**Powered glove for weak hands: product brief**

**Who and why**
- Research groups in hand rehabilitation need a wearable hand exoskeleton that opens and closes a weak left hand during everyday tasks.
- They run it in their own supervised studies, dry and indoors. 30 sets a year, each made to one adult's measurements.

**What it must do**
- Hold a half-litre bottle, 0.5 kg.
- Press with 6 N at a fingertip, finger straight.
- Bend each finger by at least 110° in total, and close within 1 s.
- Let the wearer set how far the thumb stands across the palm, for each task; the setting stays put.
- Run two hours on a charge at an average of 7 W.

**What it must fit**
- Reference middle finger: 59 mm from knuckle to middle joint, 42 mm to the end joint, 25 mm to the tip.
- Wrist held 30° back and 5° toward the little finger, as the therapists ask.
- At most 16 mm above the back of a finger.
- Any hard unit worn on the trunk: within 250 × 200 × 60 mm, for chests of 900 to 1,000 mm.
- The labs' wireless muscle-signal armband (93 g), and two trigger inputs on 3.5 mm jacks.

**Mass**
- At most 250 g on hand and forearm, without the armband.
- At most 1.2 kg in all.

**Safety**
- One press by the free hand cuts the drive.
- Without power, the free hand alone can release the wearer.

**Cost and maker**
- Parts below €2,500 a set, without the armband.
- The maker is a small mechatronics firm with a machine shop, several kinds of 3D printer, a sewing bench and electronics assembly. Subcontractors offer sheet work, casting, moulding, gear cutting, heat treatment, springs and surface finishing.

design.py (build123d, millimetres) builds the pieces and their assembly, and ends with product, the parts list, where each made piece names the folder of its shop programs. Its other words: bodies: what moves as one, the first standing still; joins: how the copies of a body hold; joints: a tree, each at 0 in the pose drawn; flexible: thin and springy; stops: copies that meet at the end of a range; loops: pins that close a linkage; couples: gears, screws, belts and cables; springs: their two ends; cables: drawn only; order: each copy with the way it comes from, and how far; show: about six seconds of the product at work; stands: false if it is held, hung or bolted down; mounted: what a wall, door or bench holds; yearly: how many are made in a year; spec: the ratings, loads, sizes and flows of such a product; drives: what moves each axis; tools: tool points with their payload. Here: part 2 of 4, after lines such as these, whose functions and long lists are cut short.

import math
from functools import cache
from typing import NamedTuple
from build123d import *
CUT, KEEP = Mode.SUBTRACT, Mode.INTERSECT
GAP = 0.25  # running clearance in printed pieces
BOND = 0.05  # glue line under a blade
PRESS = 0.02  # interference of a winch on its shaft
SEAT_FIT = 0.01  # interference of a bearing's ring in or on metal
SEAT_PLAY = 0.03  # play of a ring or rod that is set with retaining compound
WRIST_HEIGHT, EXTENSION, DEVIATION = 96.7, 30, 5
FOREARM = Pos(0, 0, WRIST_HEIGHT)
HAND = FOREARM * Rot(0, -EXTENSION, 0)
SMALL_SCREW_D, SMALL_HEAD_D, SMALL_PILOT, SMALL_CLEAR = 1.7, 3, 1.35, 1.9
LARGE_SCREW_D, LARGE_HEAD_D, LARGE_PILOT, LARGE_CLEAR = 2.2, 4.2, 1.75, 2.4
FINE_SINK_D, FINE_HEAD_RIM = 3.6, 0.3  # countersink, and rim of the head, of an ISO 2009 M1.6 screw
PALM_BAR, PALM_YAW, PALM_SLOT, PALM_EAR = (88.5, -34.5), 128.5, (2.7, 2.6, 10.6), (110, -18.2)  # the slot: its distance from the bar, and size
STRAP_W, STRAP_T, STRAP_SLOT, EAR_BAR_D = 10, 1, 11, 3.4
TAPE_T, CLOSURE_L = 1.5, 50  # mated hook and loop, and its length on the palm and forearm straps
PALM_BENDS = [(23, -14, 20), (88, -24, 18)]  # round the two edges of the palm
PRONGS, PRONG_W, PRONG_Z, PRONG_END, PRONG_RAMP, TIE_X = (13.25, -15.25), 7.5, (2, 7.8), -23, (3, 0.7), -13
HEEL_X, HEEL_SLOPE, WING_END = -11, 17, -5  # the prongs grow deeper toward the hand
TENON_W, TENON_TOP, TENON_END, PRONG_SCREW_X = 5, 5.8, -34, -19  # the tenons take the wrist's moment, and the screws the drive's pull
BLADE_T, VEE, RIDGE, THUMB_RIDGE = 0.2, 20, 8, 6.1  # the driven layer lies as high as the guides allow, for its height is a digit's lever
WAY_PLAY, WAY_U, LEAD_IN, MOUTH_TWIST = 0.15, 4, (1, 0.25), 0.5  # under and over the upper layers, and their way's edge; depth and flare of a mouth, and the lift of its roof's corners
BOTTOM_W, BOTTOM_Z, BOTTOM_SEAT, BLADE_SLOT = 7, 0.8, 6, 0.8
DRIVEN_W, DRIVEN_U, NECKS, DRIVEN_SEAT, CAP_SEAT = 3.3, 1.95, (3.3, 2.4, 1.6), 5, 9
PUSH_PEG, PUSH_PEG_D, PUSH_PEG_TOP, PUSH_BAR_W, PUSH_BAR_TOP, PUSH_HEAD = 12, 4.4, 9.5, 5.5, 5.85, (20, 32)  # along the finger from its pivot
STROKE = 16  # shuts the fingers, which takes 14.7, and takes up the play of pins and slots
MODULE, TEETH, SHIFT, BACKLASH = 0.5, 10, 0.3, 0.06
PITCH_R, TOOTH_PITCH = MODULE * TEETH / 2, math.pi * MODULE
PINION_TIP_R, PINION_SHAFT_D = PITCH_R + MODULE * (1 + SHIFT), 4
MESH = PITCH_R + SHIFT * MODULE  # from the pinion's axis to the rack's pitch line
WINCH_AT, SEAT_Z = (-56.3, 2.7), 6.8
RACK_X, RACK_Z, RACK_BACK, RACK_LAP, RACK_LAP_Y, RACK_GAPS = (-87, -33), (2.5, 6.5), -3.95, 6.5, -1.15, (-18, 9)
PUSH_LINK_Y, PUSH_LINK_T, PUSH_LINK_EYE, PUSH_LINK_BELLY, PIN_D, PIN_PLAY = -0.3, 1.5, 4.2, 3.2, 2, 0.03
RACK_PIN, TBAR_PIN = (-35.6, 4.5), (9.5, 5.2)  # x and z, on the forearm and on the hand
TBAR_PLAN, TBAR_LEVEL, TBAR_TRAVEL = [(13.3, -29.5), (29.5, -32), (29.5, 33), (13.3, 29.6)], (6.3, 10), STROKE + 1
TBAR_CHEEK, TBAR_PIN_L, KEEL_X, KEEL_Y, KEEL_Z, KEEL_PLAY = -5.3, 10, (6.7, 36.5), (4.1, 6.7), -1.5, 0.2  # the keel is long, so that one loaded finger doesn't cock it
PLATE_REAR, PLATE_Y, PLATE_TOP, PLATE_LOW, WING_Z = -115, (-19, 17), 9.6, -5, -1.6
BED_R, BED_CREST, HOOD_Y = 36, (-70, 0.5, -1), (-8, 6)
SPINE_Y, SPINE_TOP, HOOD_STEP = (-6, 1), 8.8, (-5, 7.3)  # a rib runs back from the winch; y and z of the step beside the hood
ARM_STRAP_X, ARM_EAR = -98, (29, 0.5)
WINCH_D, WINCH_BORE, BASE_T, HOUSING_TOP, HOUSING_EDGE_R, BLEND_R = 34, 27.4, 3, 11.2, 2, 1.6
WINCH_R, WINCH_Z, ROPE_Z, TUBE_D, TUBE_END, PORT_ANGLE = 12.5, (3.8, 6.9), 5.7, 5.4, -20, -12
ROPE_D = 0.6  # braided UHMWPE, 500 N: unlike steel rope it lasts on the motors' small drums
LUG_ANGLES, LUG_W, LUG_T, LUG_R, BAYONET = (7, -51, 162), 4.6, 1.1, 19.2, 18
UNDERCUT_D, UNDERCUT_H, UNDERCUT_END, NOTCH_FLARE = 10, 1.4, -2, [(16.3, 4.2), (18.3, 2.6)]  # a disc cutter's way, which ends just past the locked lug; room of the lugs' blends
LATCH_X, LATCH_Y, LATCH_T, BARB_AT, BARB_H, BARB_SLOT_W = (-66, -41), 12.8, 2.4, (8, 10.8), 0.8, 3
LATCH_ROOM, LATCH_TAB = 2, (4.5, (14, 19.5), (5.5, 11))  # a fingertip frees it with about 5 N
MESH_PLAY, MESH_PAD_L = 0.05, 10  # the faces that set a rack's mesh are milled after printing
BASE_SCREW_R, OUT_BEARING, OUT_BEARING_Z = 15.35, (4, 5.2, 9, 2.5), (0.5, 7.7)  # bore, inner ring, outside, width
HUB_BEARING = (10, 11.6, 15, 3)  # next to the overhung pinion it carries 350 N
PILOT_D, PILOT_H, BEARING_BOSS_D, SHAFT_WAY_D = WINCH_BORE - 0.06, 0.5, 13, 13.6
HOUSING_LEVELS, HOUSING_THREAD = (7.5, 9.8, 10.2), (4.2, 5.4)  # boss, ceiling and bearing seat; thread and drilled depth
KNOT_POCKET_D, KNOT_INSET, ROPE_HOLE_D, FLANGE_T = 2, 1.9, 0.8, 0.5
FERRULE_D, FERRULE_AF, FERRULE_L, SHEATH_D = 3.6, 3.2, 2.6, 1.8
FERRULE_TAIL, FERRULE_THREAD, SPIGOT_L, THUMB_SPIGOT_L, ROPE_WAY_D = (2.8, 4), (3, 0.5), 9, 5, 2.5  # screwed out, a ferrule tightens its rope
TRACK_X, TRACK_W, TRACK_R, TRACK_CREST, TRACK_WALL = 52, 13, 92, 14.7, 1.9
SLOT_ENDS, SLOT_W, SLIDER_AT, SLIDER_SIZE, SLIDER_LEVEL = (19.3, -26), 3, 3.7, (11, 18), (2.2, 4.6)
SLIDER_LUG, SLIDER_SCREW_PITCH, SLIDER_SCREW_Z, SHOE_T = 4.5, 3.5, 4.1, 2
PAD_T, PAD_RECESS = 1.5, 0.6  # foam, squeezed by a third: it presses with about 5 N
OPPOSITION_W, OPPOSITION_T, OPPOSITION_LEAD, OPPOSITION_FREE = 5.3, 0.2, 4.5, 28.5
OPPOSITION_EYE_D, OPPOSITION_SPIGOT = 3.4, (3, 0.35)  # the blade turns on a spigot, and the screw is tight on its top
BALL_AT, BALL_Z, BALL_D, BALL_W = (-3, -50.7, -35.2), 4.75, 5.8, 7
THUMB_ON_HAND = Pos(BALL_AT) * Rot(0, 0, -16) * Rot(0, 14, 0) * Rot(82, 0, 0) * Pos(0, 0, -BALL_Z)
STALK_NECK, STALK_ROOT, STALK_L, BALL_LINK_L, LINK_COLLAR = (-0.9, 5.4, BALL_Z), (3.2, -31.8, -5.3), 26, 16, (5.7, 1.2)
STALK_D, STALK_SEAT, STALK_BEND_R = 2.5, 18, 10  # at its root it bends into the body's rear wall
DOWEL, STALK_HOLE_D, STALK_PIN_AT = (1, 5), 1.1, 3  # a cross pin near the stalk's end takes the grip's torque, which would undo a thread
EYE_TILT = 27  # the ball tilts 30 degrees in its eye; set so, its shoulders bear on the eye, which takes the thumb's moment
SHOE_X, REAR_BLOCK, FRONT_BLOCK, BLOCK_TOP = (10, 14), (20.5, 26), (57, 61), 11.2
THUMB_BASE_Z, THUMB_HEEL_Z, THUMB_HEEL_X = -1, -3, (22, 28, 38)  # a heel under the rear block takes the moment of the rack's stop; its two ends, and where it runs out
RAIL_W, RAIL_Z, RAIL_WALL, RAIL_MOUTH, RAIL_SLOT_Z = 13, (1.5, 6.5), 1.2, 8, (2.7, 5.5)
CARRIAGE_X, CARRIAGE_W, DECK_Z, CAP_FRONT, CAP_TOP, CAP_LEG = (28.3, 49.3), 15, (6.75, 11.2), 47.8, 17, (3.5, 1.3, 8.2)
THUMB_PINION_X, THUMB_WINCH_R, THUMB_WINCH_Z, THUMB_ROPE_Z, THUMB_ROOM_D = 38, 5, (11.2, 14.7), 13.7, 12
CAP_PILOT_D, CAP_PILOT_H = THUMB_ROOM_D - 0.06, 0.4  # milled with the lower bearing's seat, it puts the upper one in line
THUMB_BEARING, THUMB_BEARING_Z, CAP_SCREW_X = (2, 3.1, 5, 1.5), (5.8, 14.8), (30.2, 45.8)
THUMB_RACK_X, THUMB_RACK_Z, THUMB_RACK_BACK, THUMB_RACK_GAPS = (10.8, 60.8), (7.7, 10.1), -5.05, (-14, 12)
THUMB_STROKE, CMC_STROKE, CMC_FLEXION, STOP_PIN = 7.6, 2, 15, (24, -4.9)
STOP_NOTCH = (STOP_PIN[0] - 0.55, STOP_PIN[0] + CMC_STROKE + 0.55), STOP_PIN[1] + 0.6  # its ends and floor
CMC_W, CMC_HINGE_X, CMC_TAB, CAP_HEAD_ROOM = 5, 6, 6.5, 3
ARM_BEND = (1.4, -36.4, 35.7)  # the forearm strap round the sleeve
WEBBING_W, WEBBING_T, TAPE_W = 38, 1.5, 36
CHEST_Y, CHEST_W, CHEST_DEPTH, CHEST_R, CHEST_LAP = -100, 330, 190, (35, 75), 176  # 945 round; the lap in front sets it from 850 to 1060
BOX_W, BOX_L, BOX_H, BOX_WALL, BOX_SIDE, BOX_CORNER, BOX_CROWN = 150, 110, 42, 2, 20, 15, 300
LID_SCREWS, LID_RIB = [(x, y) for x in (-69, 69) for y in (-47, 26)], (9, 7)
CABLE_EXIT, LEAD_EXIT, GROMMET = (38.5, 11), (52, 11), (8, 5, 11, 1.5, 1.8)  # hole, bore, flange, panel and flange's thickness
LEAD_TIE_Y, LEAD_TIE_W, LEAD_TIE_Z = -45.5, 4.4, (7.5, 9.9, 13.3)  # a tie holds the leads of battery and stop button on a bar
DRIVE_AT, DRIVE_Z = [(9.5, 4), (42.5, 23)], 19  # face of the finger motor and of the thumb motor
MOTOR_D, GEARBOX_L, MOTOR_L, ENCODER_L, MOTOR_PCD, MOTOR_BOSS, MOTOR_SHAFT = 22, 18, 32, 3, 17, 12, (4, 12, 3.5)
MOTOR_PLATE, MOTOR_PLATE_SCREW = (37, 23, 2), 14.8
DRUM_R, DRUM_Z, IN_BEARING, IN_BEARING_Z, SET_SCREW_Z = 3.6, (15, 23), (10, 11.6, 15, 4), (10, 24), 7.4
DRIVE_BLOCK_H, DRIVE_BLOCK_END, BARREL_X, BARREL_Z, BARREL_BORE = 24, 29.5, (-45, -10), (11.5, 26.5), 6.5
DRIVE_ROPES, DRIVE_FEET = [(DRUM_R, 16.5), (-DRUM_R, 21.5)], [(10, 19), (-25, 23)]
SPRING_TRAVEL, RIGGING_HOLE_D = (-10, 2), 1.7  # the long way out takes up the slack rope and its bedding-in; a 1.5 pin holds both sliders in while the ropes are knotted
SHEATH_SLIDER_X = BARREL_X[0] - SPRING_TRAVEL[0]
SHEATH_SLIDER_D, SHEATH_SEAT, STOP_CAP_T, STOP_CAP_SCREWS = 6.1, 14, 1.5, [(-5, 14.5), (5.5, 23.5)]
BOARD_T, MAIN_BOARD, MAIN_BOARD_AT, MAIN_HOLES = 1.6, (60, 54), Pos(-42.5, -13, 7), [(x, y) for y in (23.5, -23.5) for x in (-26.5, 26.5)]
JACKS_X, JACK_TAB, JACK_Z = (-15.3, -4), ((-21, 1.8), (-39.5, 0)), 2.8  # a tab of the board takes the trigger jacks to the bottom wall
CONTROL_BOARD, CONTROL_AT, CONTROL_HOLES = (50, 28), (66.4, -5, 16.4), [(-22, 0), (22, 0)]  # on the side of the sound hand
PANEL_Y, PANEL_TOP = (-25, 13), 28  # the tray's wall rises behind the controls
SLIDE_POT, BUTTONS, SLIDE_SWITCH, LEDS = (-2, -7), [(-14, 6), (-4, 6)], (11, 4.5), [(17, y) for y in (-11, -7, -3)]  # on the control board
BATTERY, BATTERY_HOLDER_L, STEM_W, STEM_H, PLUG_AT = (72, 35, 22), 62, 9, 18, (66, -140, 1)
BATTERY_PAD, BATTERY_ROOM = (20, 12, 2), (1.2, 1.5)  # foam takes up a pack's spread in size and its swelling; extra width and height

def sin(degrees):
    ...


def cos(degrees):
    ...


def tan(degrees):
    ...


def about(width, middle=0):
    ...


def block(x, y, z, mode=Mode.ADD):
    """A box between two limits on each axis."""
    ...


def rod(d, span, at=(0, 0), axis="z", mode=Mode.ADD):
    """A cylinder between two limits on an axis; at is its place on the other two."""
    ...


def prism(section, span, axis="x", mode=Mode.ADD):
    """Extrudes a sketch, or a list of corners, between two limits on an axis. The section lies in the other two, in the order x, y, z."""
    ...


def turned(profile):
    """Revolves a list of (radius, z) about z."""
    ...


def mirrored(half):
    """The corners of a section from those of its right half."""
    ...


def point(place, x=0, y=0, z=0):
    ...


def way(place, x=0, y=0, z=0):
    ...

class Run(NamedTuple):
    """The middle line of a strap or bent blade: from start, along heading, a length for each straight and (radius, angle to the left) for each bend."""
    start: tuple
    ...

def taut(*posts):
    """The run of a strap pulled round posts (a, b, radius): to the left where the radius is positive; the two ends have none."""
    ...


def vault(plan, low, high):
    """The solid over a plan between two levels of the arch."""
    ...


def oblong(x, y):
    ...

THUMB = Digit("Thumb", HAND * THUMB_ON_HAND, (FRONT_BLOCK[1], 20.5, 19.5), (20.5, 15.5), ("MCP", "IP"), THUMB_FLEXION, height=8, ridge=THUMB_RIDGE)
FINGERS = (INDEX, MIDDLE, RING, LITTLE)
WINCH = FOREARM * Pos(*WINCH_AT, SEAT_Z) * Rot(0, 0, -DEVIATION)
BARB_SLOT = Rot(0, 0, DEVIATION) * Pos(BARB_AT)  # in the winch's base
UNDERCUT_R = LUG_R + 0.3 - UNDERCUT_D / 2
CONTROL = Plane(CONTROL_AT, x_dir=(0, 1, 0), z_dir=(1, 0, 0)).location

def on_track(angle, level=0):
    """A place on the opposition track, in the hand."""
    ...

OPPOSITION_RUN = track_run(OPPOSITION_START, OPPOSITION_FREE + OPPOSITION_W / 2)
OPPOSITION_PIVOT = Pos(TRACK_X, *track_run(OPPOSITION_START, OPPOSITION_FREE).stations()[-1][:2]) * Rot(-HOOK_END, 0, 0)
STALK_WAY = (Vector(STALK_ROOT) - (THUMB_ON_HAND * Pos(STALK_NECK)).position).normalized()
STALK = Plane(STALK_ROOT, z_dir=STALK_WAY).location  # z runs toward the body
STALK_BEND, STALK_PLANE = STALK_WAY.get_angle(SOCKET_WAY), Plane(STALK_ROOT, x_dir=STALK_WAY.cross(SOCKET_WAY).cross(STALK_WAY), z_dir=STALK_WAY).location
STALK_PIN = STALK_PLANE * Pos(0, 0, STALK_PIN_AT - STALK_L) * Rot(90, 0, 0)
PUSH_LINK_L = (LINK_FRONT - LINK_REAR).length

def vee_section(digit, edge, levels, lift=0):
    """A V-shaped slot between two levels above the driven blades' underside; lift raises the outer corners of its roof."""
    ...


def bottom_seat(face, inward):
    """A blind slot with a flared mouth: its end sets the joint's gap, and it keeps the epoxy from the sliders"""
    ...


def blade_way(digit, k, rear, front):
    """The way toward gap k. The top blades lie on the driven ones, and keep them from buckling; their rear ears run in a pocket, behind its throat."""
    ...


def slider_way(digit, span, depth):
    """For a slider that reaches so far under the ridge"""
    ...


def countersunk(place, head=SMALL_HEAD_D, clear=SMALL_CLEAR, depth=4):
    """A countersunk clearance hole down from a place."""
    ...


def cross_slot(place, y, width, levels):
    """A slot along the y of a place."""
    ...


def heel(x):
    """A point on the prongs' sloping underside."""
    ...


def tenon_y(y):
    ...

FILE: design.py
def palm_strap_run():
    """From a sewn loop on the tab, under the palm and through the ear; its tail folds back on hook and loop."""
    wrap, ((x, z, r), far) = (EAR_BAR_D + STRAP_T) / 2 + 0.2, PALM_BENDS
    sewn, tail = r + STRAP_T + BOND, far[2] + STRAP_T + TAPE_T
    return taut((x - (sewn + 0.1) * cos(45), z - (sewn + 0.1) * sin(45), 0), (x, z, -sewn), (0, 0, -wrap), *PALM_BENDS, (*PALM_EAR, -wrap), (*far[:2], -tail), (*point(palm_closure(), -CLOSURE_L / 2 - 5, 0, -STRAP_T / 2)[::2], 0))


def palm_closure():
    """The middle of the hook and loop's underside, on the strap's straight under the palm."""
    x, z, heading = taut((0, 0, 0), *PALM_BENDS, (*PALM_EAR, 0)).stations()[5]
    return Pos(x, 0, z) * Rot(0, -heading, 0) * Pos(0, 0, -STRAP_T / 2 - TAPE_T)


def make_palm_strap():
    with BuildPart() as strap:
        prism(palm_strap_run().section(-STRAP_T / 2, STRAP_T / 2), about(STRAP_W), "y")
    return strap.part


def t_bar_slot(finger):
    """The ends of a finger's slot, square to it: its peg moves sideways with the stroke and with the spread."""
    along, across, _ = way(HAND.inverse() * finger.place, 1)
    reach = [(PUSH_PEG + travel * along) * tan(spread) + travel * across for travel in (0, TBAR_TRAVEL) for spread in finger.spread]
    return min(reach) - PUSH_PEG_D / 2 - 2 * GAP, max(reach) + PUSH_PEG_D / 2 + 2 * GAP


def make_t_bar():
    """Pushes all four fingers; their pegs move sideways in its slots as they spread"""
    (rear, front), plate_front = KEEL_X, TBAR_PLAN[1][0]
    with BuildPart() as bar:
        add(vault(TBAR_PLAN, *TBAR_LEVEL))
        prism([(rear, KEEL_Z), (front, KEEL_Z), (front, 1), (plate_front, 8.5), (rear, 8.5)], KEEL_Y, "y")
        with BuildSketch() as stem:
            Polygon((rear, 3), (14, 3), (19, TBAR_LEVEL[0] + 0.2), (19, 9.4), (rear, 9.4), align=None)
            fillet(stem.vertices().group_by(Axis.X)[0], 1.5)
        prism(stem.sketch, (TBAR_CHEEK, KEEL_Y[1]), "y")
        block((0, TBAR_PIN[0] + PUSH_LINK_EYE / 2 + 0.4), about(PUSH_LINK_T + 0.5, PUSH_LINK_Y), (0, 12), CUT)
        rod(PIN_D + 2 * BOND, (TBAR_CHEEK, KEEL_Y[1]), TBAR_PIN, "y", CUT)
        for finger in FINGERS:
            peg, (right, left) = HAND.inverse() * finger.at(PUSH_PEG), t_bar_slot(finger)
            cross_slot(peg, (right, left), PUSH_PEG_D + 2 * GAP, (4.5, 12))
            with Locations(peg):
                block((-PUSH_BAR_W / 2 - GAP, PUSH_PEG), (right - 2 * GAP, left + 2 * GAP), (4.5, PUSH_BAR_TOP + GAP), CUT)  # clears the slider's bar where it lies under a crease
    return bar.part


def make_push_link():
    """Carries the rack's push round the bend of the wrist"""
    with BuildPart() as link:
        with BuildSketch():
            with BuildLine(mode=Mode.PRIVATE) as middle:
                ThreePointArc((0, 0), (PUSH_LINK_L / 2, -PUSH_LINK_BELLY), (PUSH_LINK_L, 0))
            SlotArc(middle.edge(), 3.6)
            with Locations((0, 0), (PUSH_LINK_L, 0)):
                Circle(PUSH_LINK_EYE / 2)
                Circle((PIN_D + PIN_PLAY) / 2, mode=CUT)
        extrude(amount=PUSH_LINK_T / 2, both=True)
    return link.part


def tooth_gaps(gaps, pitch_line, z):
    """Cuts a rack's tooth gaps, numbered from the one at x = 0; the teeth point to +y."""
    depth, half = 1.25 * MODULE, TOOTH_PITCH / 4
    with BuildSketch() as sketch:
        with Locations([(k * TOOTH_PITCH, pitch_line) for k in range(gaps[0], gaps[1] + 1)]):
            Polygon(*mirrored([(half - depth * tan(20), -depth), (half + depth * tan(20), depth)]), align=None)
    prism(sketch.sketch, z, "z", CUT)


def make_finger_rack():
    """Built about the pinion's axis"""
    rear, front = (x - WINCH_AT[0] for x in RACK_X)
    with BuildPart() as rack:
        block((rear, front), (RACK_BACK - WINCH_AT[1], MODULE - MESH), RACK_Z)
        block((front - RACK_LAP, front), (RACK_LAP_Y - WINCH_AT[1], 0), RACK_Z, CUT)
        tooth_gaps(RACK_GAPS, -MESH, RACK_Z)
        rod(PIN_D + PIN_PLAY, (-10, 0), (RACK_PIN[0] - WINCH_AT[0], RACK_PIN[1]), "y", CUT)
    return rack.part


def make_slider():
    """The wearer pushes it across the hand to set the thumb."""
    low, high = SLIDER_LEVEL
    with BuildPart() as slider:
        with BuildSketch(Plane.XY.offset(low)):
            RectangleRounded(*SLIDER_SIZE, 1.6)
        extrude(amount=high - low)
        fillet(slider.edges().group_by(Axis.Z)[-1], 1.2)
        block(about(SLIDER_SIZE[0] - 1.6), about(SLIDER_SIZE[1] - 3.6), (low, low + PAD_RECESS), CUT)
        for side in (1, -1):
            block(about(SLOT_W - 2 * GAP), (side * (SLIDER_LUG - 1.5), side * SLIDER_LUG), (OPPOSITION_T / 2 - BOND, low + PAD_RECESS))  # lugs in the slot: they seat on the blade, and so set the pad's squeeze
            countersunk(Pos(0, side * SLIDER_SCREW_PITCH / 2, SLIDER_SCREW_Z - FINE_HEAD_RIM), clear=1.8)
    return slider.part


def make_slider_pad():
    """Rubs on the track, so that the thumb stays where it is set"""
    with BuildPart() as pad:
        with BuildSketch():
            RectangleRounded(SLIDER_SIZE[0] - 2, SLIDER_SIZE[1] - 4, 0.5)
            RectangleRounded(SLOT_W, 2 * SLIDER_LUG + 0.6, 0.5, mode=CUT)
        extrude(amount=-PAD_T)
    return pad.part


def make_slider_shoe():
    """Nut plate under the opposition blade"""
    with BuildPart() as shoe:
        with BuildSketch():
            RectangleRounded(OPPOSITION_W, 2 * SLIDER_LUG - 1, 0.8)
            with GridLocations(0, SLIDER_SCREW_PITCH, 1, 2):
                Circle(0.8, mode=CUT)  # M1.6
        extrude(amount=-SHOE_T)
    return shoe.part


def make_opposition_blade():
    """Flat when free; the track's hook bends it to 880 MPa. Its free end buckles and twists to follow the thumb round its ball, at about the same."""
    with BuildPart() as blade:
        prism(OPPOSITION_RUN.section(-OPPOSITION_T / 2, OPPOSITION_T / 2), about(OPPOSITION_W, TRACK_X))
        with BuildSketch(Plane(OPPOSITION_PIVOT)):
            Polygon(*oblong(about(8), (-5, 0)), align=None)
            Circle(OPPOSITION_W / 2, mode=CUT)
            Circle(OPPOSITION_EYE_D / 2)
        extrude(amount=1, both=True, mode=CUT)
        with Locations(on_track(SLIDER_AT)):
            for y in about(SLIDER_SCREW_PITCH):
                rod(1.8, (-1, 1), (0, y), mode=CUT)
    return blade.part

# ---------------------------------------------------------------- Forearm plate and wrist winch

def make_forearm_plate():
    """Splints the wrist, guides the rack and takes the winch in a bayonet."""
    (radial, ulnar), (ear_y, ear_z) = PLATE_Y, ARM_EAR
    front = [(-max(z, 0) * tan(EXTENSION) - 0.4, z) for z in (PLATE_TOP, 0, WING_Z)]
    with BuildPart() as plate:
        prism([(PLATE_REAR, PLATE_LOW), (PLATE_REAR, 6), (-112.5, 8), (-86, 8), (-79, PLATE_TOP), (-34, PLATE_TOP), (-28, 8.2), (-14, 8.2), *front, (-26, WING_Z), (-36, PLATE_LOW)], PLATE_Y, "y")
        prism([(radial - 1, 4.5), (radial + 3.8, PLATE_TOP + 0.3), (radial - 1, PLATE_TOP + 0.3)], (PLATE_REAR, 0), mode=CUT)
        for side in ((radial, HOOD_Y[0]), (HOOD_Y[1], ulnar)):
            prism([(-28, 8.2), (PRONG_END - GAP - 1, PRONG_Z[1]), (PRONG_END - GAP - 1, PRONG_Z[0]), heel(HEEL_X), heel(WING_END), (WING_END, PLATE_LOW), (5, PLATE_LOW), (5, 12), (-28, 12)], side, "y", CUT)  # wings under the prongs
        for y, inner in zip(PRONGS, HOOD_Y[::-1]):
            block((TIE_X - 3, 5), (inner, min(about(PRONG_W, y), key=abs)), (PLATE_LOW, PLATE_TOP), CUT)  # ways of the cable ties
            block((TENON_END - 0.1, PRONG_END), about(TENON_W + 0.4, sum(tenon_y(y)) / 2), (PRONG_Z[0], TENON_TOP + 0.2), CUT)
            countersunk(Pos(PRONG_SCREW_X, y, WING_Z) * Rot(180, 0, 0), LARGE_HEAD_D, LARGE_CLEAR)
        block(about(STRAP_SLOT + 5, ARM_STRAP_X), (ulnar - 1, ear_y + 2.4), about(5, ear_z))  # ear of the forearm strap
        block(about(STRAP_SLOT, ARM_STRAP_X), (ear_y - 5, ear_y + 3), about(7, ear_z), CUT)
        rod(EAR_BAR_D, about(STRAP_SLOT + 1, ARM_STRAP_X), ARM_EAR, "x")
        block((-52, -34), (ulnar - 1, ulnar + 4.5), (0, 3))  # ear for a second strap
        block(about(STRAP_SLOT, -43), (ulnar, ulnar + 2.5), (-1, 4), CUT)
        with Locations(Pos(BED_CREST) * Rot(0, 0, -DEVIATION)):
            rod(2 * BED_R, (-60, 80), (0, -BED_R), "x", CUT)
        strap_x = about(STRAP_W + 0.4, ARM_STRAP_X)
        block(strap_x, about(STRAP_T + 2 * BOND, radial + 2), (-8, 4), CUT)  # the strap's fixed end
        block(strap_x, (radial - 1, radial + 2), (-8, -2), CUT)
        link_side = PUSH_LINK_Y + PUSH_LINK_T / 2 + 0.35
        block((RACK_X[0] - 0.1, 0), (RACK_BACK - 0.3, link_side), (RACK_Z[0] - 0.15, SEAT_Z), CUT)  # the rack's tunnel
        block(about(MESH_PAD_L, WINCH_AT[0]), (RACK_BACK - 1, RACK_BACK - MESH_PLAY), (RACK_Z[0] - 1, SEAT_Z))  # backs the rack at the pinion
        prism([(-40, RACK_Z[0]), (-32, 1), (0, 1), (0, 8.6), (-5, 8.6), (-14, SEAT_Z)], (PUSH_LINK_Y - PUSH_LINK_T / 2 - 0.35, link_side), "y", CUT)
        block((RACK_X[1] + STROKE - 1, 0), (RACK_BACK - 0.3, PUSH_LINK_Y), (RACK_Z[0] - 0.3, SEAT_Z), CUT)
        prism([(-112.5, 8), (-111.5, SPINE_TOP), (-82, SPINE_TOP), (-82, 8)], SPINE_Y, "y")
        prism([(-28, 8.2), (PRONG_END - GAP - 1, HOOD_STEP[1]), (5, HOOD_STEP[1]), (5, 12), (-28, 12)], (radial, HOOD_STEP[0]), "y", CUT)
        with Locations(FOREARM.inverse() * WINCH):
            rod(WINCH_D + 2 * MESH_PLAY, (0, 5), mode=CUT)
            block((-12.6, 10.6), (12, 18), (0, 5), CUT)
            rod(7.4, (RACK_Z[0] - SEAT_Z - 0.5, 1), mode=CUT)  # room of the pinion
        for angle in LUG_ANGLES:
            with BuildSketch(Plane(FOREARM.inverse() * WINCH * Rot(0, 0, angle))):
                with BuildLine(mode=Mode.PRIVATE) as sweep_line:
                    CenterArc((0, 0), UNDERCUT_R, UNDERCUT_END, BAYONET - UNDERCUT_END)
                SlotArc(sweep_line.edge(), UNDERCUT_D)
            extrude(amount=UNDERCUT_H, mode=CUT)
            with BuildSketch(Plane(FOREARM.inverse() * WINCH * Rot(0, 0, angle + BAYONET - 90))):
                Polygon(*mirrored([(across, out) for out, across in (*NOTCH_FLARE, (LUG_R + 0.3, NOTCH_FLARE[1][1]))]), align=None)
            extrude(amount=5, mode=CUT)
        (root, end), under = LATCH_X, SEAT_Z - LATCH_T  # a tongue latches the bayonet, and the tab on its front end is pressed to free it
        block((root, end), (LATCH_Y, ulnar + 0.5), (under - LATCH_ROOM, under), CUT)
        block((root, end + 0.8), (LATCH_Y - 0.8, LATCH_Y), (under - LATCH_ROOM, PLATE_TOP), CUT)
        block((end, end + 0.8), (LATCH_Y, ulnar + 0.5), (under - LATCH_ROOM, PLATE_TOP), CUT)
        with BuildPart():
            block((end - LATCH_TAB[0], end), *LATCH_TAB[1:])
            rod(WINCH_D + 1, (0, 20), WINCH_AT, mode=CUT)
        with Locations((WINCH_AT[0] + BARB_AT[0], WINCH_AT[1] + BARB_AT[1], SEAT_Z)):
            block(about(BARB_SLOT_W - 0.6), (-0.2, 2.8), (-1, BARB_H))
    return plate.part


def arm_strap_run():
    """From its slot in the plate round the forearm to the ear, where it folds back on hook and loop."""
    slot, (y, z, r) = PLATE_Y[0] + 2, ARM_BEND
    tail = r + STRAP_T + TAPE_T
    return taut((slot, 3.8, 0), (slot - 2.5, -3.6, -2.5), ARM_BEND, (*ARM_EAR, -(EAR_BAR_D + STRAP_T) / 2 - 0.2), (y, z, -tail), (y - 5, z - tail, 0))


def make_arm_strap():
    with BuildPart() as strap:
        prism(arm_strap_run().section(-STRAP_T / 2, STRAP_T / 2), about(STRAP_W))
    return strap.part


def make_arm_closure():
    """Mated hook and loop, as it lies between the strap and its tail"""
    y, z, r = ARM_BEND
    inside = r + STRAP_T / 2
    with BuildPart() as tape:
        prism(Run((y, z - inside), 0, ((inside, math.degrees(CLOSURE_L / inside)),)).section(-TAPE_T, 0), about(STRAP_W))
    return tape.part


def base_screws():
    return [(BASE_SCREW_R * cos(angle), BASE_SCREW_R * sin(angle)) for angle in LUG_ANGLES]


def on_rim(vertex):
    return abs(math.hypot(vertex.X, vertex.Y) - WINCH_D / 2) < 0.01 and abs(vertex.Y) > 0.01


def base_plan():
    with BuildSketch() as plan:
        Circle(WINCH_D / 2)
        with Locations([Rot(0, 0, angle) * Pos(LUG_R / 2, 0) for angle in LUG_ANGLES]):
            Rectangle(LUG_R, LUG_W)
        Circle(LUG_R, mode=KEEP)
        fillet(plan.vertices().filter_by(on_rim), BLEND_R)
    return plan.sketch


def housing_plan():
    with BuildSketch() as plan:
        Circle(WINCH_D / 2)
        with Locations([(TUBE_END / 2, y) for y in about(2 * WINCH_R)]):
            Rectangle(-TUBE_END, TUBE_D)
        fillet(plan.vertices().filter_by(on_rim), BLEND_R)
    return plan.sketch


def make_winch_base():
    """Carries the lower bearing, whose thin rings are bonded: pressed, they would lose their clearance. Its three lugs turn into the forearm plate."""
    with BuildPart() as base:
        prism(base_plan(), (0, LUG_T), "z")
        rod(WINCH_D, (0, BASE_T))
        rod(PILOT_D, (0, BASE_T + PILOT_H))
        with BuildSketch(Plane(BARB_SLOT)):
            SlotCenterPoint((0, 5), (0, 0), BARB_SLOT_W)
        extrude(amount=BARB_H + 0.2, mode=CUT)  # for the latch
        rod(HUB_BEARING[2] + SEAT_PLAY, (OUT_BEARING_Z[0], 5), mode=CUT)
        rod(SHAFT_WAY_D, (0, 5), mode=CUT)
        for x, y in base_screws():
            countersunk(Pos(x, y) * Rot(180, 0, 0), FINE_SINK_D, 1.8)
    return base.part


def ferrule_seat(face, y, z, spigot, reach):
    """The tapped hole for a ferrule in a face that looks toward -x, and the rope's way on from it."""
    rod(FERRULE_THREAD[0], (face, face + spigot + 1), (y, z), "x", CUT)
    rod(ROPE_WAY_D, (face, face + reach), (y, z), "x", CUT)


def make_winch_housing():
    boss, ceiling, seat = HOUSING_LEVELS
    with BuildPart() as housing:
        rod(WINCH_D, (0, HOUSING_TOP))
        with BuildSketch(mode=Mode.PRIVATE) as tubes:  # flat underneath
            with Locations([(y, ROPE_Z) for y in about(2 * WINCH_R)]):
                Circle(TUBE_D / 2)
                Rectangle(TUBE_D, ROPE_Z, align=(Align.CENTER, Align.MAX))
        prism(tubes.sketch, (TUBE_END, 0))
        fillet(housing.edges().filter_by(lambda edge: on_rim(edge @ 0.5) and 0 < (edge @ 0.5).Z < HOUSING_TOP), BLEND_R)
        with BuildSketch(Plane.XZ, mode=Mode.PRIVATE) as rim:
            Polygon(*oblong((0, WINCH_D), (ROPE_Z + TUBE_D / 2, HOUSING_TOP + 1)), align=None)
            with Locations((0, HOUSING_TOP)):
                RectangleRounded(WINCH_D, 2 * HOUSING_TOP, HOUSING_EDGE_R, align=(Align.CENTER, Align.MAX), mode=CUT)
        revolve(rim.sketch, Axis.Z, mode=CUT)
        split(bisect_by=Plane.XY.offset(BASE_T))
        rod(WINCH_BORE, (BASE_T, boss), mode=CUT)
        with BuildSketch(Plane.XY.offset(BASE_T)):
            Circle(WINCH_BORE / 2)
            Circle(BEARING_BOSS_D / 2, mode=CUT)
        extrude(amount=ceiling - BASE_T, mode=CUT)
        rod(OUT_BEARING[2] - SEAT_FIT, (BASE_T, seat), mode=CUT)
        rod(OUT_BEARING[1] + 1.4, (BASE_T, seat + 0.2), mode=CUT)
        for y in about(2 * WINCH_R):
            ferrule_seat(TUBE_END, y, ROPE_Z, SPIGOT_L, -TUBE_END - 3.5)
        with Locations(Rot(0, 0, PORT_ANGLE)):
            rod(2, (WINCH_BORE / 2 - 1, WINCH_D / 2), (0, ROPE_Z), "x", CUT)  # M2: the ropes are guided on to the drum through this port
        for at in base_screws():
            for d, depth in zip((1.6, 1.25), HOUSING_THREAD):  # M1.6
                rod(d, (BASE_T, BASE_T + depth), at, mode=CUT)
    return housing.part


def drum_profile(radius, room, low, high):
    """The outside of a flanged drum, from below. The gap round its flanges is too narrow for a rope."""
    drum, flange = radius - ROPE_D / 2, room / 2 - GAP
    return [(flange, low), (flange, low + FLANGE_T), (drum, low + FLANGE_T), (drum, high - FLANGE_T), (flange, high - FLANGE_T), (flange, high)]


def finger_winch_profile():
    """Its hub is the journal in the lower bearing, and sits on the pinion's teeth."""
    bore, journal, shoulder, low = PINION_SHAFT_D / 2, (HUB_BEARING[0] - SEAT_PLAY) / 2, HUB_BEARING[1] / 2, OUT_BEARING_Z[0]
    seat = low + HUB_BEARING[3]
    return [(bore, low), (journal - 0.3, low), (journal, low + 0.3), (journal, seat), (shoulder, seat), (shoulder, WINCH_Z[0]), *drum_profile(WINCH_R, WINCH_BORE, *WINCH_Z), (bore, WINCH_Z[1])]


def thumb_winch_profile():
    bore, hub, (low, high) = THUMB_BEARING[0] / 2, THUMB_BEARING[1] / 2, THUMB_WINCH_Z
    return [(bore, low), (hub, low), (hub, low + CAP_PILOT_H + 0.2), *drum_profile(THUMB_WINCH_R, THUMB_ROOM_D, low + CAP_PILOT_H + 0.2, high - 0.2), (hub, high - 0.2), (hub, high), (bore, high)]


def drum_ends(profile, radius):
    return [z for r, z in profile if r == radius - ROPE_D / 2]


def rope_anchors(profile, radius):
    """Side and height of the two ropes' holes: one at each flange, so that a rope winds on where the other comes off."""
    low, high = drum_ends(profile, radius)
    return (1, low + ROPE_HOLE_D / 2 + BOND), (-1, high - ROPE_HOLE_D / 2 - BOND)


def make_output_winch(profile, radius):
    """Pressed on the pinion's shaft. The two ropes are wound in opposite senses; each passes a hole in the drum and is knotted in the pocket behind it"""
    with BuildPart() as winch:
        turned(profile)
        for side, z in rope_anchors(profile, radius):
            rod(KNOT_POCKET_D, (profile[0][1], profile[-1][1]), (side * (radius - KNOT_INSET), 0), mode=CUT)
            rod(ROPE_HOLE_D, (side * (radius - KNOT_INSET), side * radius), (0, z), "x", CUT)
    return winch.part


def pinion_section():
    """Involute teeth; one points to +x."""
    base, tip, root = PITCH_R * cos(20), PINION_TIP_R, PITCH_R - MODULE * (1.25 - SHIFT)
    unrolled = lambda r: math.sqrt((r / base) ** 2 - 1) - math.acos(base / r)
    thick = (TOOTH_PITCH / 2 + 2 * SHIFT * MODULE * tan(20) - BACKLASH) / (2 * PITCH_R) + unrolled(PITCH_R)
    flank = [(r * math.cos(thick - unrolled(r)), r * math.sin(thick - unrolled(r))) for r in (base + (tip - base) * k / 4 for k in range(5))]
    foot = (root - 0.2, root * math.sin(thick))
    with BuildSketch() as tooth:
        with BuildLine():
            for side in (1, -1):
                Spline(*[(x, side * y) for x, y in flank])
                Line((foot[0], side * foot[1]), (flank[0][0], side * flank[0][1]))
            ThreePointArc(flank[-1], (tip, 0), (flank[-1][0], -flank[-1][1]))
            Line(foot, (foot[0], -foot[1]))
        make_face()
    with BuildSketch() as sketch:
        Circle(root)
        with PolarLocations(0, TEETH):
            add(tooth.sketch)
    return sketch.sketch


FINGER_PINION_Z, FINGER_SHOULDER_Z = (RACK_Z[0] - SEAT_Z, OUT_BEARING_Z[0]), WINCH_Z[1]


def make_finger_pinion():
    """Pinion and shaft in one, hardened and ground; it floats in the upper bearing"""
    with BuildPart() as pinion:
        rod(OUT_BEARING[0], (0, OUT_BEARING_Z[1] + OUT_BEARING[3] - 0.2))
        chamfer(pinion.edges().group_by(Axis.Z)[-1], 0.3)
        rod(PINION_SHAFT_D + PRESS, (0, FINGER_SHOULDER_Z))
        prism(pinion_section(), FINGER_PINION_Z, "z")
    return pinion.part


def ferrule_profile(spigot):
    """From the spigot's tip, past the thread's relief, the head and the tail, into the sheath's socket."""
    (d, pitch), (tail_d, tail_l), rope, socket = FERRULE_THREAD, FERRULE_TAIL, 0.65, SHEATH_D / 2 + BOND
    core, relief, end = d / 2 - 0.7 * pitch, 2.2 * pitch, -FERRULE_L - tail_l
    return [(rope, spigot), (core, spigot), (d / 2, spigot - d / 2 + core), (d / 2, relief), (core, relief), (core, 0), (FERRULE_D / 2, 0), (FERRULE_D / 2, -FERRULE_L),
            (tail_d / 2, -FERRULE_L), (tail_d / 2, end), (socket, end), (socket, -0.7), (rope, -0.7)]


@cache
def make_ferrule(spigot):
    """Takes a sheath's end, and is its adjuster; the spigot points to +z. A spanner turns it round the sheath, which the rope's pull keeps in; the sheath's shrink tube only covers its tail."""
    with BuildPart() as ferrule:
        turned(ferrule_profile(spigot))
        with BuildSketch():
            RegularPolygon(FERRULE_AF / 2, 6, major_radius=False)
        extrude(amount=spigot + FERRULE_L + FERRULE_TAIL[1], both=True, mode=KEEP)
    return ferrule.part


# ---------------------------------------------------------------- Thumb

def rack_way(span, play=0.2, above=0):
    block(span, (THUMB_RACK_BACK - play, MODULE - MESH + play), (THUMB_RACK_Z[0] - play, THUMB_RACK_Z[1] + play + above), CUT)


def end_block(span, width=RAIL_W + 1):
    with BuildSketch() as section:
        Polygon(*oblong(about(width), (0, BLOCK_TOP)), align=None)
        fillet(section.vertices(), 1)
    prism(section.sketch, span)


def make_thumb_frame():
    """Takes the rail between two blocks; the opposition blade pivots on its lug."""
    lug, rear, front = THUMB_ON_HAND.inverse() * OPPOSITION_PIVOT, REAR_BLOCK[0], FRONT_BLOCK[1] - 1
    underside = zip((rear, *THUMB_HEEL_X, front), (0, THUMB_HEEL_Z, THUMB_HEEL_Z, THUMB_BASE_Z, THUMB_BASE_Z))
    with BuildPart() as frame:
        prism([(rear, RAIL_Z[0]), *underside, (front, RAIL_Z[0])], about(RAIL_W), "y")
        for span in (REAR_BLOCK, FRONT_BLOCK):
            end_block(span)
        with Locations(lug):
            block((-5.5, 3.5), (-7, 3), (-3.4, -OPPOSITION_T / 2 - BOND))
            rod(4, (-5, -1))
            rod(OPPOSITION_SPIGOT[0], (-1, OPPOSITION_SPIGOT[1]))
            block((-5.5, -4.2), (-1, 3), (-1, 1.2))  # opposition stop
            rod(SMALL_PILOT, (-6, 1), mode=CUT)
        block((REAR_BLOCK[1], FRONT_BLOCK[0]), about(RAIL_W + 0.1), (RAIL_Z[0], BLOCK_TOP), CUT)
        block((REAR_BLOCK[0], REAR_BLOCK[1] - 0.9), about(CMC_W + 2 * GAP), (CMC_Z[0] - BOND, CMC_Z[0] - BOND + BLADE_SLOT), CUT)
        bottom_seat(FRONT_BLOCK[1], -1)
        blade_way(THUMB, 0, *FRONT_BLOCK)
        slider_way(THUMB, FRONT_BLOCK, 1.1)  # room to thread the top blades
        rack_way((REAR_BLOCK[0], FRONT_BLOCK[1]))
        rod(DOWEL[0] + 2 * BOND, (BLOCK_TOP - DOWEL[1], BLOCK_TOP), STOP_PIN, mode=CUT)  # the rack's stop pin
    return frame.part


def make_thumb_rail():
    with BuildPart() as rail:
        span = (REAR_BLOCK[1] + BOND, FRONT_BLOCK[0] - BOND)
        block(span, about(RAIL_W), RAIL_Z)
        block(span, about(RAIL_MOUTH), (RAIL_SLOT_Z[0], RAIL_Z[1]), CUT)
        block(span, about(RAIL_W - 2 * RAIL_WALL), RAIL_SLOT_Z, CUT)
    return rail.part


def cap_legs(grow=0):
    """x and y limits of the four legs that keep the carriage's cap from turning."""
    (length, thick, _), edge = CAP_LEG, CARRIAGE_W / 2
    return [(x, (side * (edge - thick - grow), side * (edge + grow))) for side in (1, -1)
            for x in ((CARRIAGE_X[0] - grow, CARRIAGE_X[0] + length + grow), (CAP_FRONT - length - grow, CAP_FRONT + grow))]


def make_carriage():
    """Slides in the rail with the pinion, and pushes the driven blades of the two outer joints."""
    with BuildPart() as carriage:
        block(CARRIAGE_X, about(RAIL_W - 2 * RAIL_WALL - 2 * GAP), (RAIL_SLOT_Z[0] + 0.15, RAIL_SLOT_Z[1] - 0.15))
        block((CARRIAGE_X[1], FRONT_BLOCK[0] - THUMB_STROKE + CMC_STROKE), about(RAIL_MOUTH), (RAIL_SLOT_Z[0] + 0.15, 4.3))  # meets the front block when the thumb is shut
        block((REAR_BLOCK[1] + BOND, CARRIAGE_X[0]), about(RAIL_MOUTH), (RAIL_SLOT_Z[0] + 0.15, RAIL_SLOT_Z[1] - 0.15))  # meets the rear block when the thumb is straight
        block(CARRIAGE_X, about(RAIL_MOUTH - 0.3), (RAIL_SLOT_Z[1] - 1, DECK_Z[0]))
        block(CARRIAGE_X, about(CARRIAGE_W), DECK_Z)
        block((CAP_FRONT + 0.1, CARRIAGE_X[1]), about(CARRIAGE_W), (DECK_Z[1], CAP_TOP - 0.6))
        fillet(carriage.edges().group_by(Axis.Z)[-1].filter_by(Axis.X), 1)
        rod(CAP_PILOT_D, (DECK_Z[1], DECK_Z[1] + CAP_PILOT_H), (THUMB_PINION_X, 0))
        for x, y in cap_legs(GAP):
            block(x, y, (CAP_LEG[2] - GAP, DECK_Z[1]), CUT)
        rack_way(CARRIAGE_X)
        rack_way((CARRIAGE_X[0], CAP_FRONT + 0.1), above=2)  # open under the cap
        block(about(MESH_PAD_L, THUMB_PINION_X), (THUMB_RACK_BACK - 1, THUMB_RACK_BACK - MESH_PLAY), DECK_Z)  # backs the rack at the pinion
        prism(vee_section(THUMB, WAY_U - 0.2, (BLADE_T + BOND - BLADE_SLOT, BLADE_T + BOND)), (CARRIAGE_X[1] - DRIVEN_SEAT - BOND, CARRIAGE_X[1]), mode=CUT)  # seat of the driven blades
        with Locations((THUMB_PINION_X, 0)):
            rod(7, (THUMB_BEARING_Z[0] + THUMB_BEARING[3], CAP_TOP), mode=CUT)
            rod(THUMB_BEARING[2] + 2 * BOND, (THUMB_BEARING_Z[0], DECK_Z[1]), mode=CUT)
            rod(3.6, (0, DECK_Z[1]), mode=CUT)
        for x in CAP_SCREW_X:
            rod(SMALL_PILOT, (0, DECK_Z[1]), (x, 0), mode=CUT)
    return carriage.part


CAP_SCREW_Z = CAP_TOP - 1.4


def make_carriage_cap():
    """Houses the thumb's winch and upper bearing."""
    with BuildPart() as cap:
        block((CARRIAGE_X[0], CAP_FRONT), about(CARRIAGE_W), (DECK_Z[1], CAP_TOP))
        fillet(cap.edges().group_by(Axis.Z)[-1].filter_by(Axis.X), 1)
        for x, y in cap_legs():
            block(x, y, (CAP_LEG[2], DECK_Z[1]))
        with Locations((THUMB_PINION_X, 0)):
            rod(THUMB_ROOM_D, (DECK_Z[1], THUMB_BEARING_Z[1] + 0.1), mode=CUT)
            rod(THUMB_BEARING[2] - SEAT_FIT, (DECK_Z[1], THUMB_BEARING_Z[1] + THUMB_BEARING[3]), mode=CUT)
            rod(3.6, (DECK_Z[1], THUMB_BEARING_Z[1] + THUMB_BEARING[3] + 0.15), mode=CUT)
        for y in about(2 * THUMB_WINCH_R):
            ferrule_seat(CARRIAGE_X[0], y, THUMB_ROPE_Z, THUMB_SPIGOT_L, 8.5)
        for x in CAP_SCREW_X:
            rod(SMALL_CLEAR, (DECK_Z[1], CAP_TOP), (x, 0), mode=CUT)
            rod(CAP_HEAD_ROOM, (CAP_SCREW_Z, CAP_TOP), (x, 0), mode=CUT)
    return cap.part


def make_thumb_pinion():
    """Pinion and shaft in one"""
    lower, upper = THUMB_BEARING_Z
    with BuildPart() as pinion:
        rod(THUMB_BEARING[0], (lower, upper + THUMB_BEARING[3] - 0.1))
        chamfer(pinion.edges().filter_by(GeomType.CIRCLE), 0.2)
        rod(THUMB_BEARING[1], (lower + THUMB_BEARING[3], THUMB_WINCH_Z[0]))
        rod(THUMB_BEARING[0] + PRESS, (THUMB_WINCH_Z[0], THUMB_WINCH_Z[1] - 0.1))
        prism(pinion_section(), THUMB_RACK_Z, "z")
    return pinion.part


def make_thumb_rack():
    """Built about the pinion's axis. It gives way backward until the notch in its back meets the stop pin."""
    with BuildPart() as rack:
        block([x - THUMB_PINION_X for x in THUMB_RACK_X], (THUMB_RACK_BACK, MODULE - MESH), THUMB_RACK_Z)
        tooth_gaps(THUMB_RACK_GAPS, -MESH, THUMB_RACK_Z)
        block([x - THUMB_PINION_X for x in STOP_NOTCH[0]], (THUMB_RACK_BACK, STOP_NOTCH[1]), THUMB_RACK_Z, CUT)
    return rack.part


CMC_Z = (BALL_Z - BALL_W / 2 - BLADE_T, BALL_Z + BALL_W / 2)  # undersides of the fixed and the driven base blade
CMC_TANG = (-1, 3.2)


def make_rack_shoe():
    """Joins the rack to the driven base blade, and rides on the fixed one."""
    with BuildPart() as shoe:
        end_block(SHOE_X, RAIL_W - 0.6)
        block(SHOE_X, about(CMC_W + 2 * GAP), about(BLADE_T + 2 * GAP, CMC_Z[0] + BLADE_T / 2), CUT)
        rack_way((THUMB_RACK_X[0] - BOND, SHOE_X[1]), BOND)
        block(SHOE_X, (CMC_TANG[0] - 0.15, CMC_TANG[1] + 0.15), (CMC_Z[1] - BOND, CMC_Z[1] - BOND + BLADE_SLOT), CUT)
    return shoe.part


def make_fixed_base_blade():
    with BuildPart() as blade:
        with BuildSketch():
            Polygon(*oblong((0, REAR_BLOCK[1] - 1), about(CMC_W)), align=None)
            Circle(CMC_W / 2)
            Circle(1.1, mode=CUT)
        extrude(amount=BLADE_T)
    return blade.part


def make_driven_base_blade():
    """L-shaped; the slot lets the ball joint be set to the wearer's thumb."""
    half = CMC_W / 2
    with BuildPart() as blade:
        with BuildSketch():
            Polygon((0, -half), (SHOE_X[0] - 3, -half), (SHOE_X[0] - 1, CMC_TANG[0]), (SHOE_X[1], CMC_TANG[0]), (SHOE_X[1], CMC_TANG[1]), (SHOE_X[0] - 1, CMC_TANG[1]), (SHOE_X[0] - 3, half), (0, half), align=None)
            with Locations((0, (half - CMC_TAB) / 2)):
                SlotCenterToCenter(CMC_TAB - half, CMC_W, rotation=90)
                SlotCenterToCenter(CMC_TAB - half, 2.2, rotation=90, mode=CUT)
        extrude(amount=BLADE_T)
    return blade.part


def make_stalk():
    """Plain wire, which the grip works to 270 MPa; it comes up z to its bend."""
    with BuildPart() as stalk:
        with BuildLine(Plane.XZ):
            FilletPolyline((0, -STALK_L), (0, 0), (STALK_SEAT * sin(STALK_BEND), STALK_SEAT * cos(STALK_BEND)), radius=STALK_BEND_R)
        with BuildSketch(Plane.XY.offset(-STALK_L)):
            Circle(STALK_D / 2)
        sweep()
        rod(STALK_HOLE_D, about(2 * STALK_D), (0, STALK_PIN_AT - STALK_L), "y", CUT)
    return stalk.part

def make_ball_socket():
    """The black eye and offset shank of a bought ball link, bonded and pinned on the stalk."""
    shank = THUMB_ON_HAND.inverse() * Plane((THUMB_ON_HAND * Pos(STALK_NECK)).position, z_dir=STALK_WAY).location
    with BuildPart() as socket:
        with Locations(Pos(0, 0, BALL_Z) * Rot(0, EYE_TILT, 0) * Rot(0, 0, math.degrees(math.atan2(STALK_NECK[1], STALK_NECK[0])))):
            rod(8.6, about(2.6))
            block((0, 6), about(4), about(2.6))
        with Locations(shank * Pos(0, 0, 1.5)):
            Cone(1.5, 2.5, 3, align=(Align.CENTER, Align.CENTER, Align.CENTER))
            rod(5, (1.5, BALL_LINK_L - 1.5))
            rod(LINK_COLLAR[0], (BALL_LINK_L - 1.5 - LINK_COLLAR[1], BALL_LINK_L - 1.5))
        with Locations(THUMB_ON_HAND.inverse() * STALK):
            rod(STALK_D + SEAT_PLAY, (-STALK_L - BOND, 0), mode=CUT)
        with Locations(THUMB_ON_HAND.inverse() * STALK_PIN):
            rod(DOWEL[0], about(2 * DOWEL[1]), mode=CUT)
        with Locations((0, 0, BALL_Z)):
            Sphere(BALL_D / 2 + 0.03, mode=CUT)
    return socket.part


def make_ball():
    with BuildPart() as ball:
        Sphere(BALL_D / 2)
        rod(3.2, about(BALL_W))
        rod(2.1, about(BALL_W), mode=CUT)
    return ball.part


# ---------------------------------------------------------------- Backpack and harness

def dome_run():
    """The outside of the box across the back, from the right edge of its floor to the left."""
    inset = BOX_W / 2 - BOX_CORNER
    angle = math.degrees(math.asin(inset / (BOX_CROWN - BOX_CORNER)))
    rise = BOX_H - BOX_CROWN + (BOX_CROWN - BOX_CORNER) * cos(angle)
    return Run((BOX_W / 2, 0), 90, (rise, (BOX_CORNER, 90 - angle), (BOX_CROWN, 2 * angle), (BOX_CORNER, 90 - angle), rise))


def dome_section(inset):
    with BuildSketch() as section:
        Polygon(*oblong(about(BOX_W), (0, BOX_H)), align=None)
        add(dome_run().section(-14, inset), mode=CUT)
    return section.sketch


def drive_feet():
    return [(x + dx, y + dy) for x, y in DRIVE_AT for dx, dy in DRIVE_FEET]


def main_board_screws():
    return [point(MAIN_BOARD_AT, *at) for at in MAIN_HOLES]


def stem_key(grow, top, mode=Mode.ADD):
    """The T-shaped end of the battery holder's stem"""
    wall = -BOX_L / 2
    block(about(STEM_W + 2 * grow), (wall - 1, wall + 3), (0 if grow else WEBBING_T, top), mode)
    block(about(STEM_W + 6 + 2 * grow), (wall + 1.8 - grow, wall + 3.8 + grow), (0 if grow else WEBBING_T, top), mode)


def panel_outline(grow=0):
    """y and z of the raised part of the tray's right wall"""
    (low, high), rise = PANEL_Y, PANEL_TOP - BOX_SIDE + 1
    return [(low - rise - 2 * grow, BOX_SIDE - 1), (high + rise + 2 * grow, BOX_SIDE - 1), (high + grow, PANEL_TOP + grow), (low - grow, PANEL_TOP + grow)]


def make_tray():
    """Floor and end walls of the box."""
    inner_x, inner_y, foot = about(BOX_W - 2 * BOX_WALL), about(BOX_L - 2 * BOX_WALL), DRIVE_Z - DRIVE_BLOCK_H / 2
    with BuildPart() as panel:
        prism(dome_run().section(0, BOX_WALL), about(BOX_L), "y")
        prism(panel_outline(), (0, BOX_W), mode=KEEP)
    with BuildPart() as tray:
        prism(dome_section(BOX_WALL + 0.2), about(BOX_L), "y")
        block(about(BOX_W), about(BOX_L), (0, BOX_SIDE))
        chamfer(tray.edges().group_by(Axis.Z)[0], 1)
        block(inner_x, inner_y, (BOX_WALL, BOX_H), CUT)
        add(panel.part)
        for k in range(-3, 4):
            low, high = (27, 35.5)[::1 if k % 2 else -1]
            prism([(14 * k - 11, low), (14 * k + 11, low), (14 * k, high)], (inner_y[1] - 1, BOX_L), "y", CUT)  # vents
        for spots, top in ((LID_SCREWS, BOX_SIDE), (drive_feet(), foot)):
            for at in spots:
                rod(10.4, (1, top), at)
                rod(3.6, (0, top), at, mode=CUT)
                rod(6.4, (0, top - 3), at, mode=CUT)
        for *at, top in main_board_screws():
            rod(6, (1, top), at)
            rod(1.7, (1, top), at, mode=CUT)
        block(about(STEM_W + 11), (inner_y[0] - 1, inner_y[0] + 3.5), (1, STEM_H + 2))
        stem_key(0.15, STEM_H, CUT)
        for at, axis, outside in ((CABLE_EXIT, "x", -BOX_W / 2), (LEAD_EXIT, "y", -BOX_L / 2)):
            rod(GROMMET[0], (outside, outside + BOX_WALL), at, axis, CUT)
            rod(GROMMET[2] + 2, (outside + GROMMET[3], outside + BOX_WALL), at, axis, CUT)
        block(about(LEAD_TIE_W, LEAD_EXIT[0]), about(9, LEAD_TIE_Y), (1, LEAD_TIE_Z[1]))
        block(about(LEAD_TIE_W, LEAD_EXIT[0]), about(3.5, LEAD_TIE_Y), (BOX_WALL, LEAD_TIE_Z[0]), CUT)
        for x, y in DRIVE_AT:  # cradles under the motors' tails
            cradle = about(3, y - GEARBOX_L - MOTOR_L + 8)
            block(about(18, x), cradle, (1, DRIVE_Z - 6))
            rod(MOTOR_D + 2 * GAP, cradle, (x, DRIVE_Z), "y", CUT)
        with Locations(MAIN_BOARD_AT):
            for x in JACKS_X:
                rod(8, about(6, JACK_TAB[1][0]), (x, BOARD_T + JACK_Z), "y", CUT)  # trigger jacks
        with Locations(CONTROL):  # windows of the controls
            through = (BOARD_T, 10)
            for at in CONTROL_HOLES:
                rod(4.6, (BOARD_T, inner_x[1] + 1 - CONTROL_AT[0]), at)
                rod(2.3, through, at, mode=CUT)
            for (x, y), (w, h) in ((SLIDE_POT, (31.5, 10.5)), *((at, (7.4, 7.4)) for at in BUTTONS), (SLIDE_SWITCH, (9.8, 5.6))):
                block(about(w, x), about(h, y), through, CUT)
            for at in LEDS:
                rod(2.4, through, at, mode=CUT)
    return tray.part


def make_lid():
    with BuildPart() as lid:
        for side in (1, -1):  # ribs for the inserts
            edge = side * (BOX_W / 2 - BOX_WALL)
            prism([(edge + side, BOX_SIDE), (edge - side * LID_RIB[0], BOX_SIDE), (edge - side * LID_RIB[0], BOX_SIDE + LID_RIB[1]), (edge - side, BOX_SIDE + LID_RIB[1])], about(BOX_L - 2 * BOX_WALL - 0.6), "y")
            prism([(edge + side, BOX_L / 2 - BOX_WALL), (edge - side * LID_RIB[0], BOX_L / 2 - BOX_WALL), (edge - side * LID_RIB[0], BOX_L / 2 - BOX_WALL - 1.5 * LID_RIB[0])], (BOX_SIDE, BOX_SIDE + LID_RIB[1]), "z", CUT)
        (low, high), wall = about(CONTROL_BOARD[0] + 1, CONTROL_AT[1]), BOX_W / 2 - BOX_WALL
        prism([(wall + 1, low), (wall + 1, high), (wall - LID_RIB[0], high), (wall - LID_RIB[0], low - LID_RIB[0] - 1)], (0, BOX_H), "z", CUT)  # room of the control board
        prism(dome_run().section(0, BOX_WALL), about(BOX_L), "y")
        prism(panel_outline(0.2), (wall - LID_RIB[0], BOX_W), mode=CUT)
        block(about(BOX_W + 2), about(BOX_L), (0, BOX_SIDE), CUT)
        for at in LID_SCREWS:
            rod(4, (BOX_SIDE, BOX_SIDE + 5.8), at, mode=CUT)
    return lid.part


BATTERY_AT = (BATTERY_HOLDER_L / 2 - BOX_WALL - BATTERY[0] / 2, CHEST_Y, WEBBING_T + BOX_WALL + 0.1 + BATTERY[2] / 2)
BATTERY_ROOF = WEBBING_T + BOX_WALL + BATTERY[2] + BATTERY_ROOM[1]


def make_battery_holder():
    """A sleeve on a stem below the box; the battery clicks in behind a tongue."""
    _, y, z = BATTERY_AT
    (left, right), rear, floor = about(BATTERY_HOLDER_L), BATTERY_AT[0] - BATTERY[0] / 2 - 0.2, WEBBING_T + BOX_WALL
    with BuildPart() as holder:
        block(about(STEM_W), (y, -BOX_L / 2), (WEBBING_T, STEM_H))
        stem_key(0, STEM_H)
        for grow, span, mode in ((BOX_WALL, (left, right), Mode.ADD), (0, (left, right - BOX_WALL), CUT)):
            with BuildSketch(Plane.YZ.offset(span[0])):
                with Locations((y, (floor + BATTERY_ROOF) / 2)):
                    sleeve = Rectangle(BATTERY[1] + BATTERY_ROOM[0] + 2 * grow, BATTERY_ROOF - floor + 2 * grow)
                chamfer(sleeve.vertices(), 4.3) if grow else fillet(sleeve.vertices(), 4)
            extrude(amount=span[1] - span[0], mode=mode)
        prism([(left + 1, floor - 1.4), (left + 1, floor), (rear, floor), (rear, floor + 0.8), (rear - 1, floor + 0.8), (rear - 4, floor - 0.6), (rear - 4, floor - 1.4)], about(12, y), "y")
        block((right - 5, right), about(22, y), about(12, z), CUT)  # a finger pushes the battery out here
    return holder.part


@cache
def make_motor_plate():
    with BuildPart() as plate:
        with BuildSketch():
            RectangleRounded(*MOTOR_PLATE[:2], 3)
            Circle(MOTOR_BOSS / 2 + 0.05, mode=CUT)
            for angle in (45, 135):
                SlotCenterToCenter(MOTOR_PCD, 2.7, rotation=angle, mode=CUT)  # screw holes, open to the bore so as to leave no thin webs
            with GridLocations(2 * MOTOR_PLATE_SCREW, 0, 2, 1):
                Circle(1.2, mode=CUT)
        extrude(amount=MOTOR_PLATE[2])
    return plate.part


@cache
def make_drive_block():
    """Bearings of the input winch, and two barrels for the springs that tension the ropes"""
    face, half = MOTOR_PLATE[2], DRIVE_BLOCK_H / 2
    with BuildPart() as drive:
        block(about(DRIVE_BLOCK_H + 3), (-half, half), (face, DRIVE_BLOCK_END))
        block(about(MOTOR_PLATE[0]), about(8), (face, IN_BEARING_Z[0]))
        block((BARREL_X[0], 0), (-8.5, half), BARREL_Z)
        rod(MOTOR_PCD + 5, (face, face + 3.2), mode=CUT)  # room of the motor's screws
        rod(IN_BEARING[2] + 2 * BOND, (face, IN_BEARING_Z[1] + IN_BEARING[3]), mode=CUT)
        rod(12.6, (face, DRIVE_BLOCK_END), mode=CUT)
        block(about(12), (-half, 0), (DRUM_Z[0], DRUM_Z[1]), CUT)  # the ropes are wound on through this window
        rod(4, (-half, 0), (0, SET_SCREW_Z), "y", CUT)
        for at in DRIVE_ROPES:
            rod(BARREL_BORE, BARREL_X, at, "x", CUT)
            rod(1.8, (BARREL_X[0], 0), at, "x", CUT)
        rod(RIGGING_HOLE_D, (-half, half), (SHEATH_SLIDER_X, sum(BARREL_Z) / 2), "y", CUT)
        for at in STOP_CAP_SCREWS:
            rod(1.7, (BARREL_X[0], BARREL_X[0] + 7), at, "x", CUT)
        for x in about(2 * MOTOR_PLATE_SCREW):
            rod(1.7, (face, IN_BEARING_Z[0]), (x, 0), mode=CUT)
        for at in DRIVE_FEET:
            rod(2.25, (half - 8, half), at, "y", CUT)
    return drive.part


def input_winch_profile():
    journal, shoulder, drum = (IN_BEARING[0] + SEAT_FIT) / 2, IN_BEARING[1] / 2, DRUM_R - ROPE_D / 2
    first, second, width = *IN_BEARING_Z, IN_BEARING[3]
    return [(journal - 0.3, 5), (journal, 5.3), (journal, first + width), (shoulder, first + width), (shoulder, DRUM_Z[0]), (drum, DRUM_Z[0]), (drum, DRUM_Z[1]), (shoulder, DRUM_Z[1]),
            (shoulder, second), (journal, second), (journal, second + width - 0.3), (journal - 0.3, second + width)]


@cache
def make_input_winch():
    """Runs in two bearings of its own, which keep the ropes' pull off the motor"""
    bore = MOTOR_SHAFT[0] / 2 + 0.015
    with BuildPart() as winch:
        outside = input_winch_profile()
        turned([(bore, outside[0][1]), *outside, (bore, outside[-1][1])])
        rod(3, (-6, 0), (0, SET_SCREW_Z), "y", CUT)  # M3
        rod(1.2, (-5, 5), (0, sum(DRUM_Z) / 2), "x", CUT)  # the two ropes pass through here from opposite sides, and are knotted; two spare turns of each take the pull off its edge
    return winch.part


SHEATH_SLIDER_REACH = BARREL_X[1] - BARREL_X[0] + SPRING_TRAVEL[0]
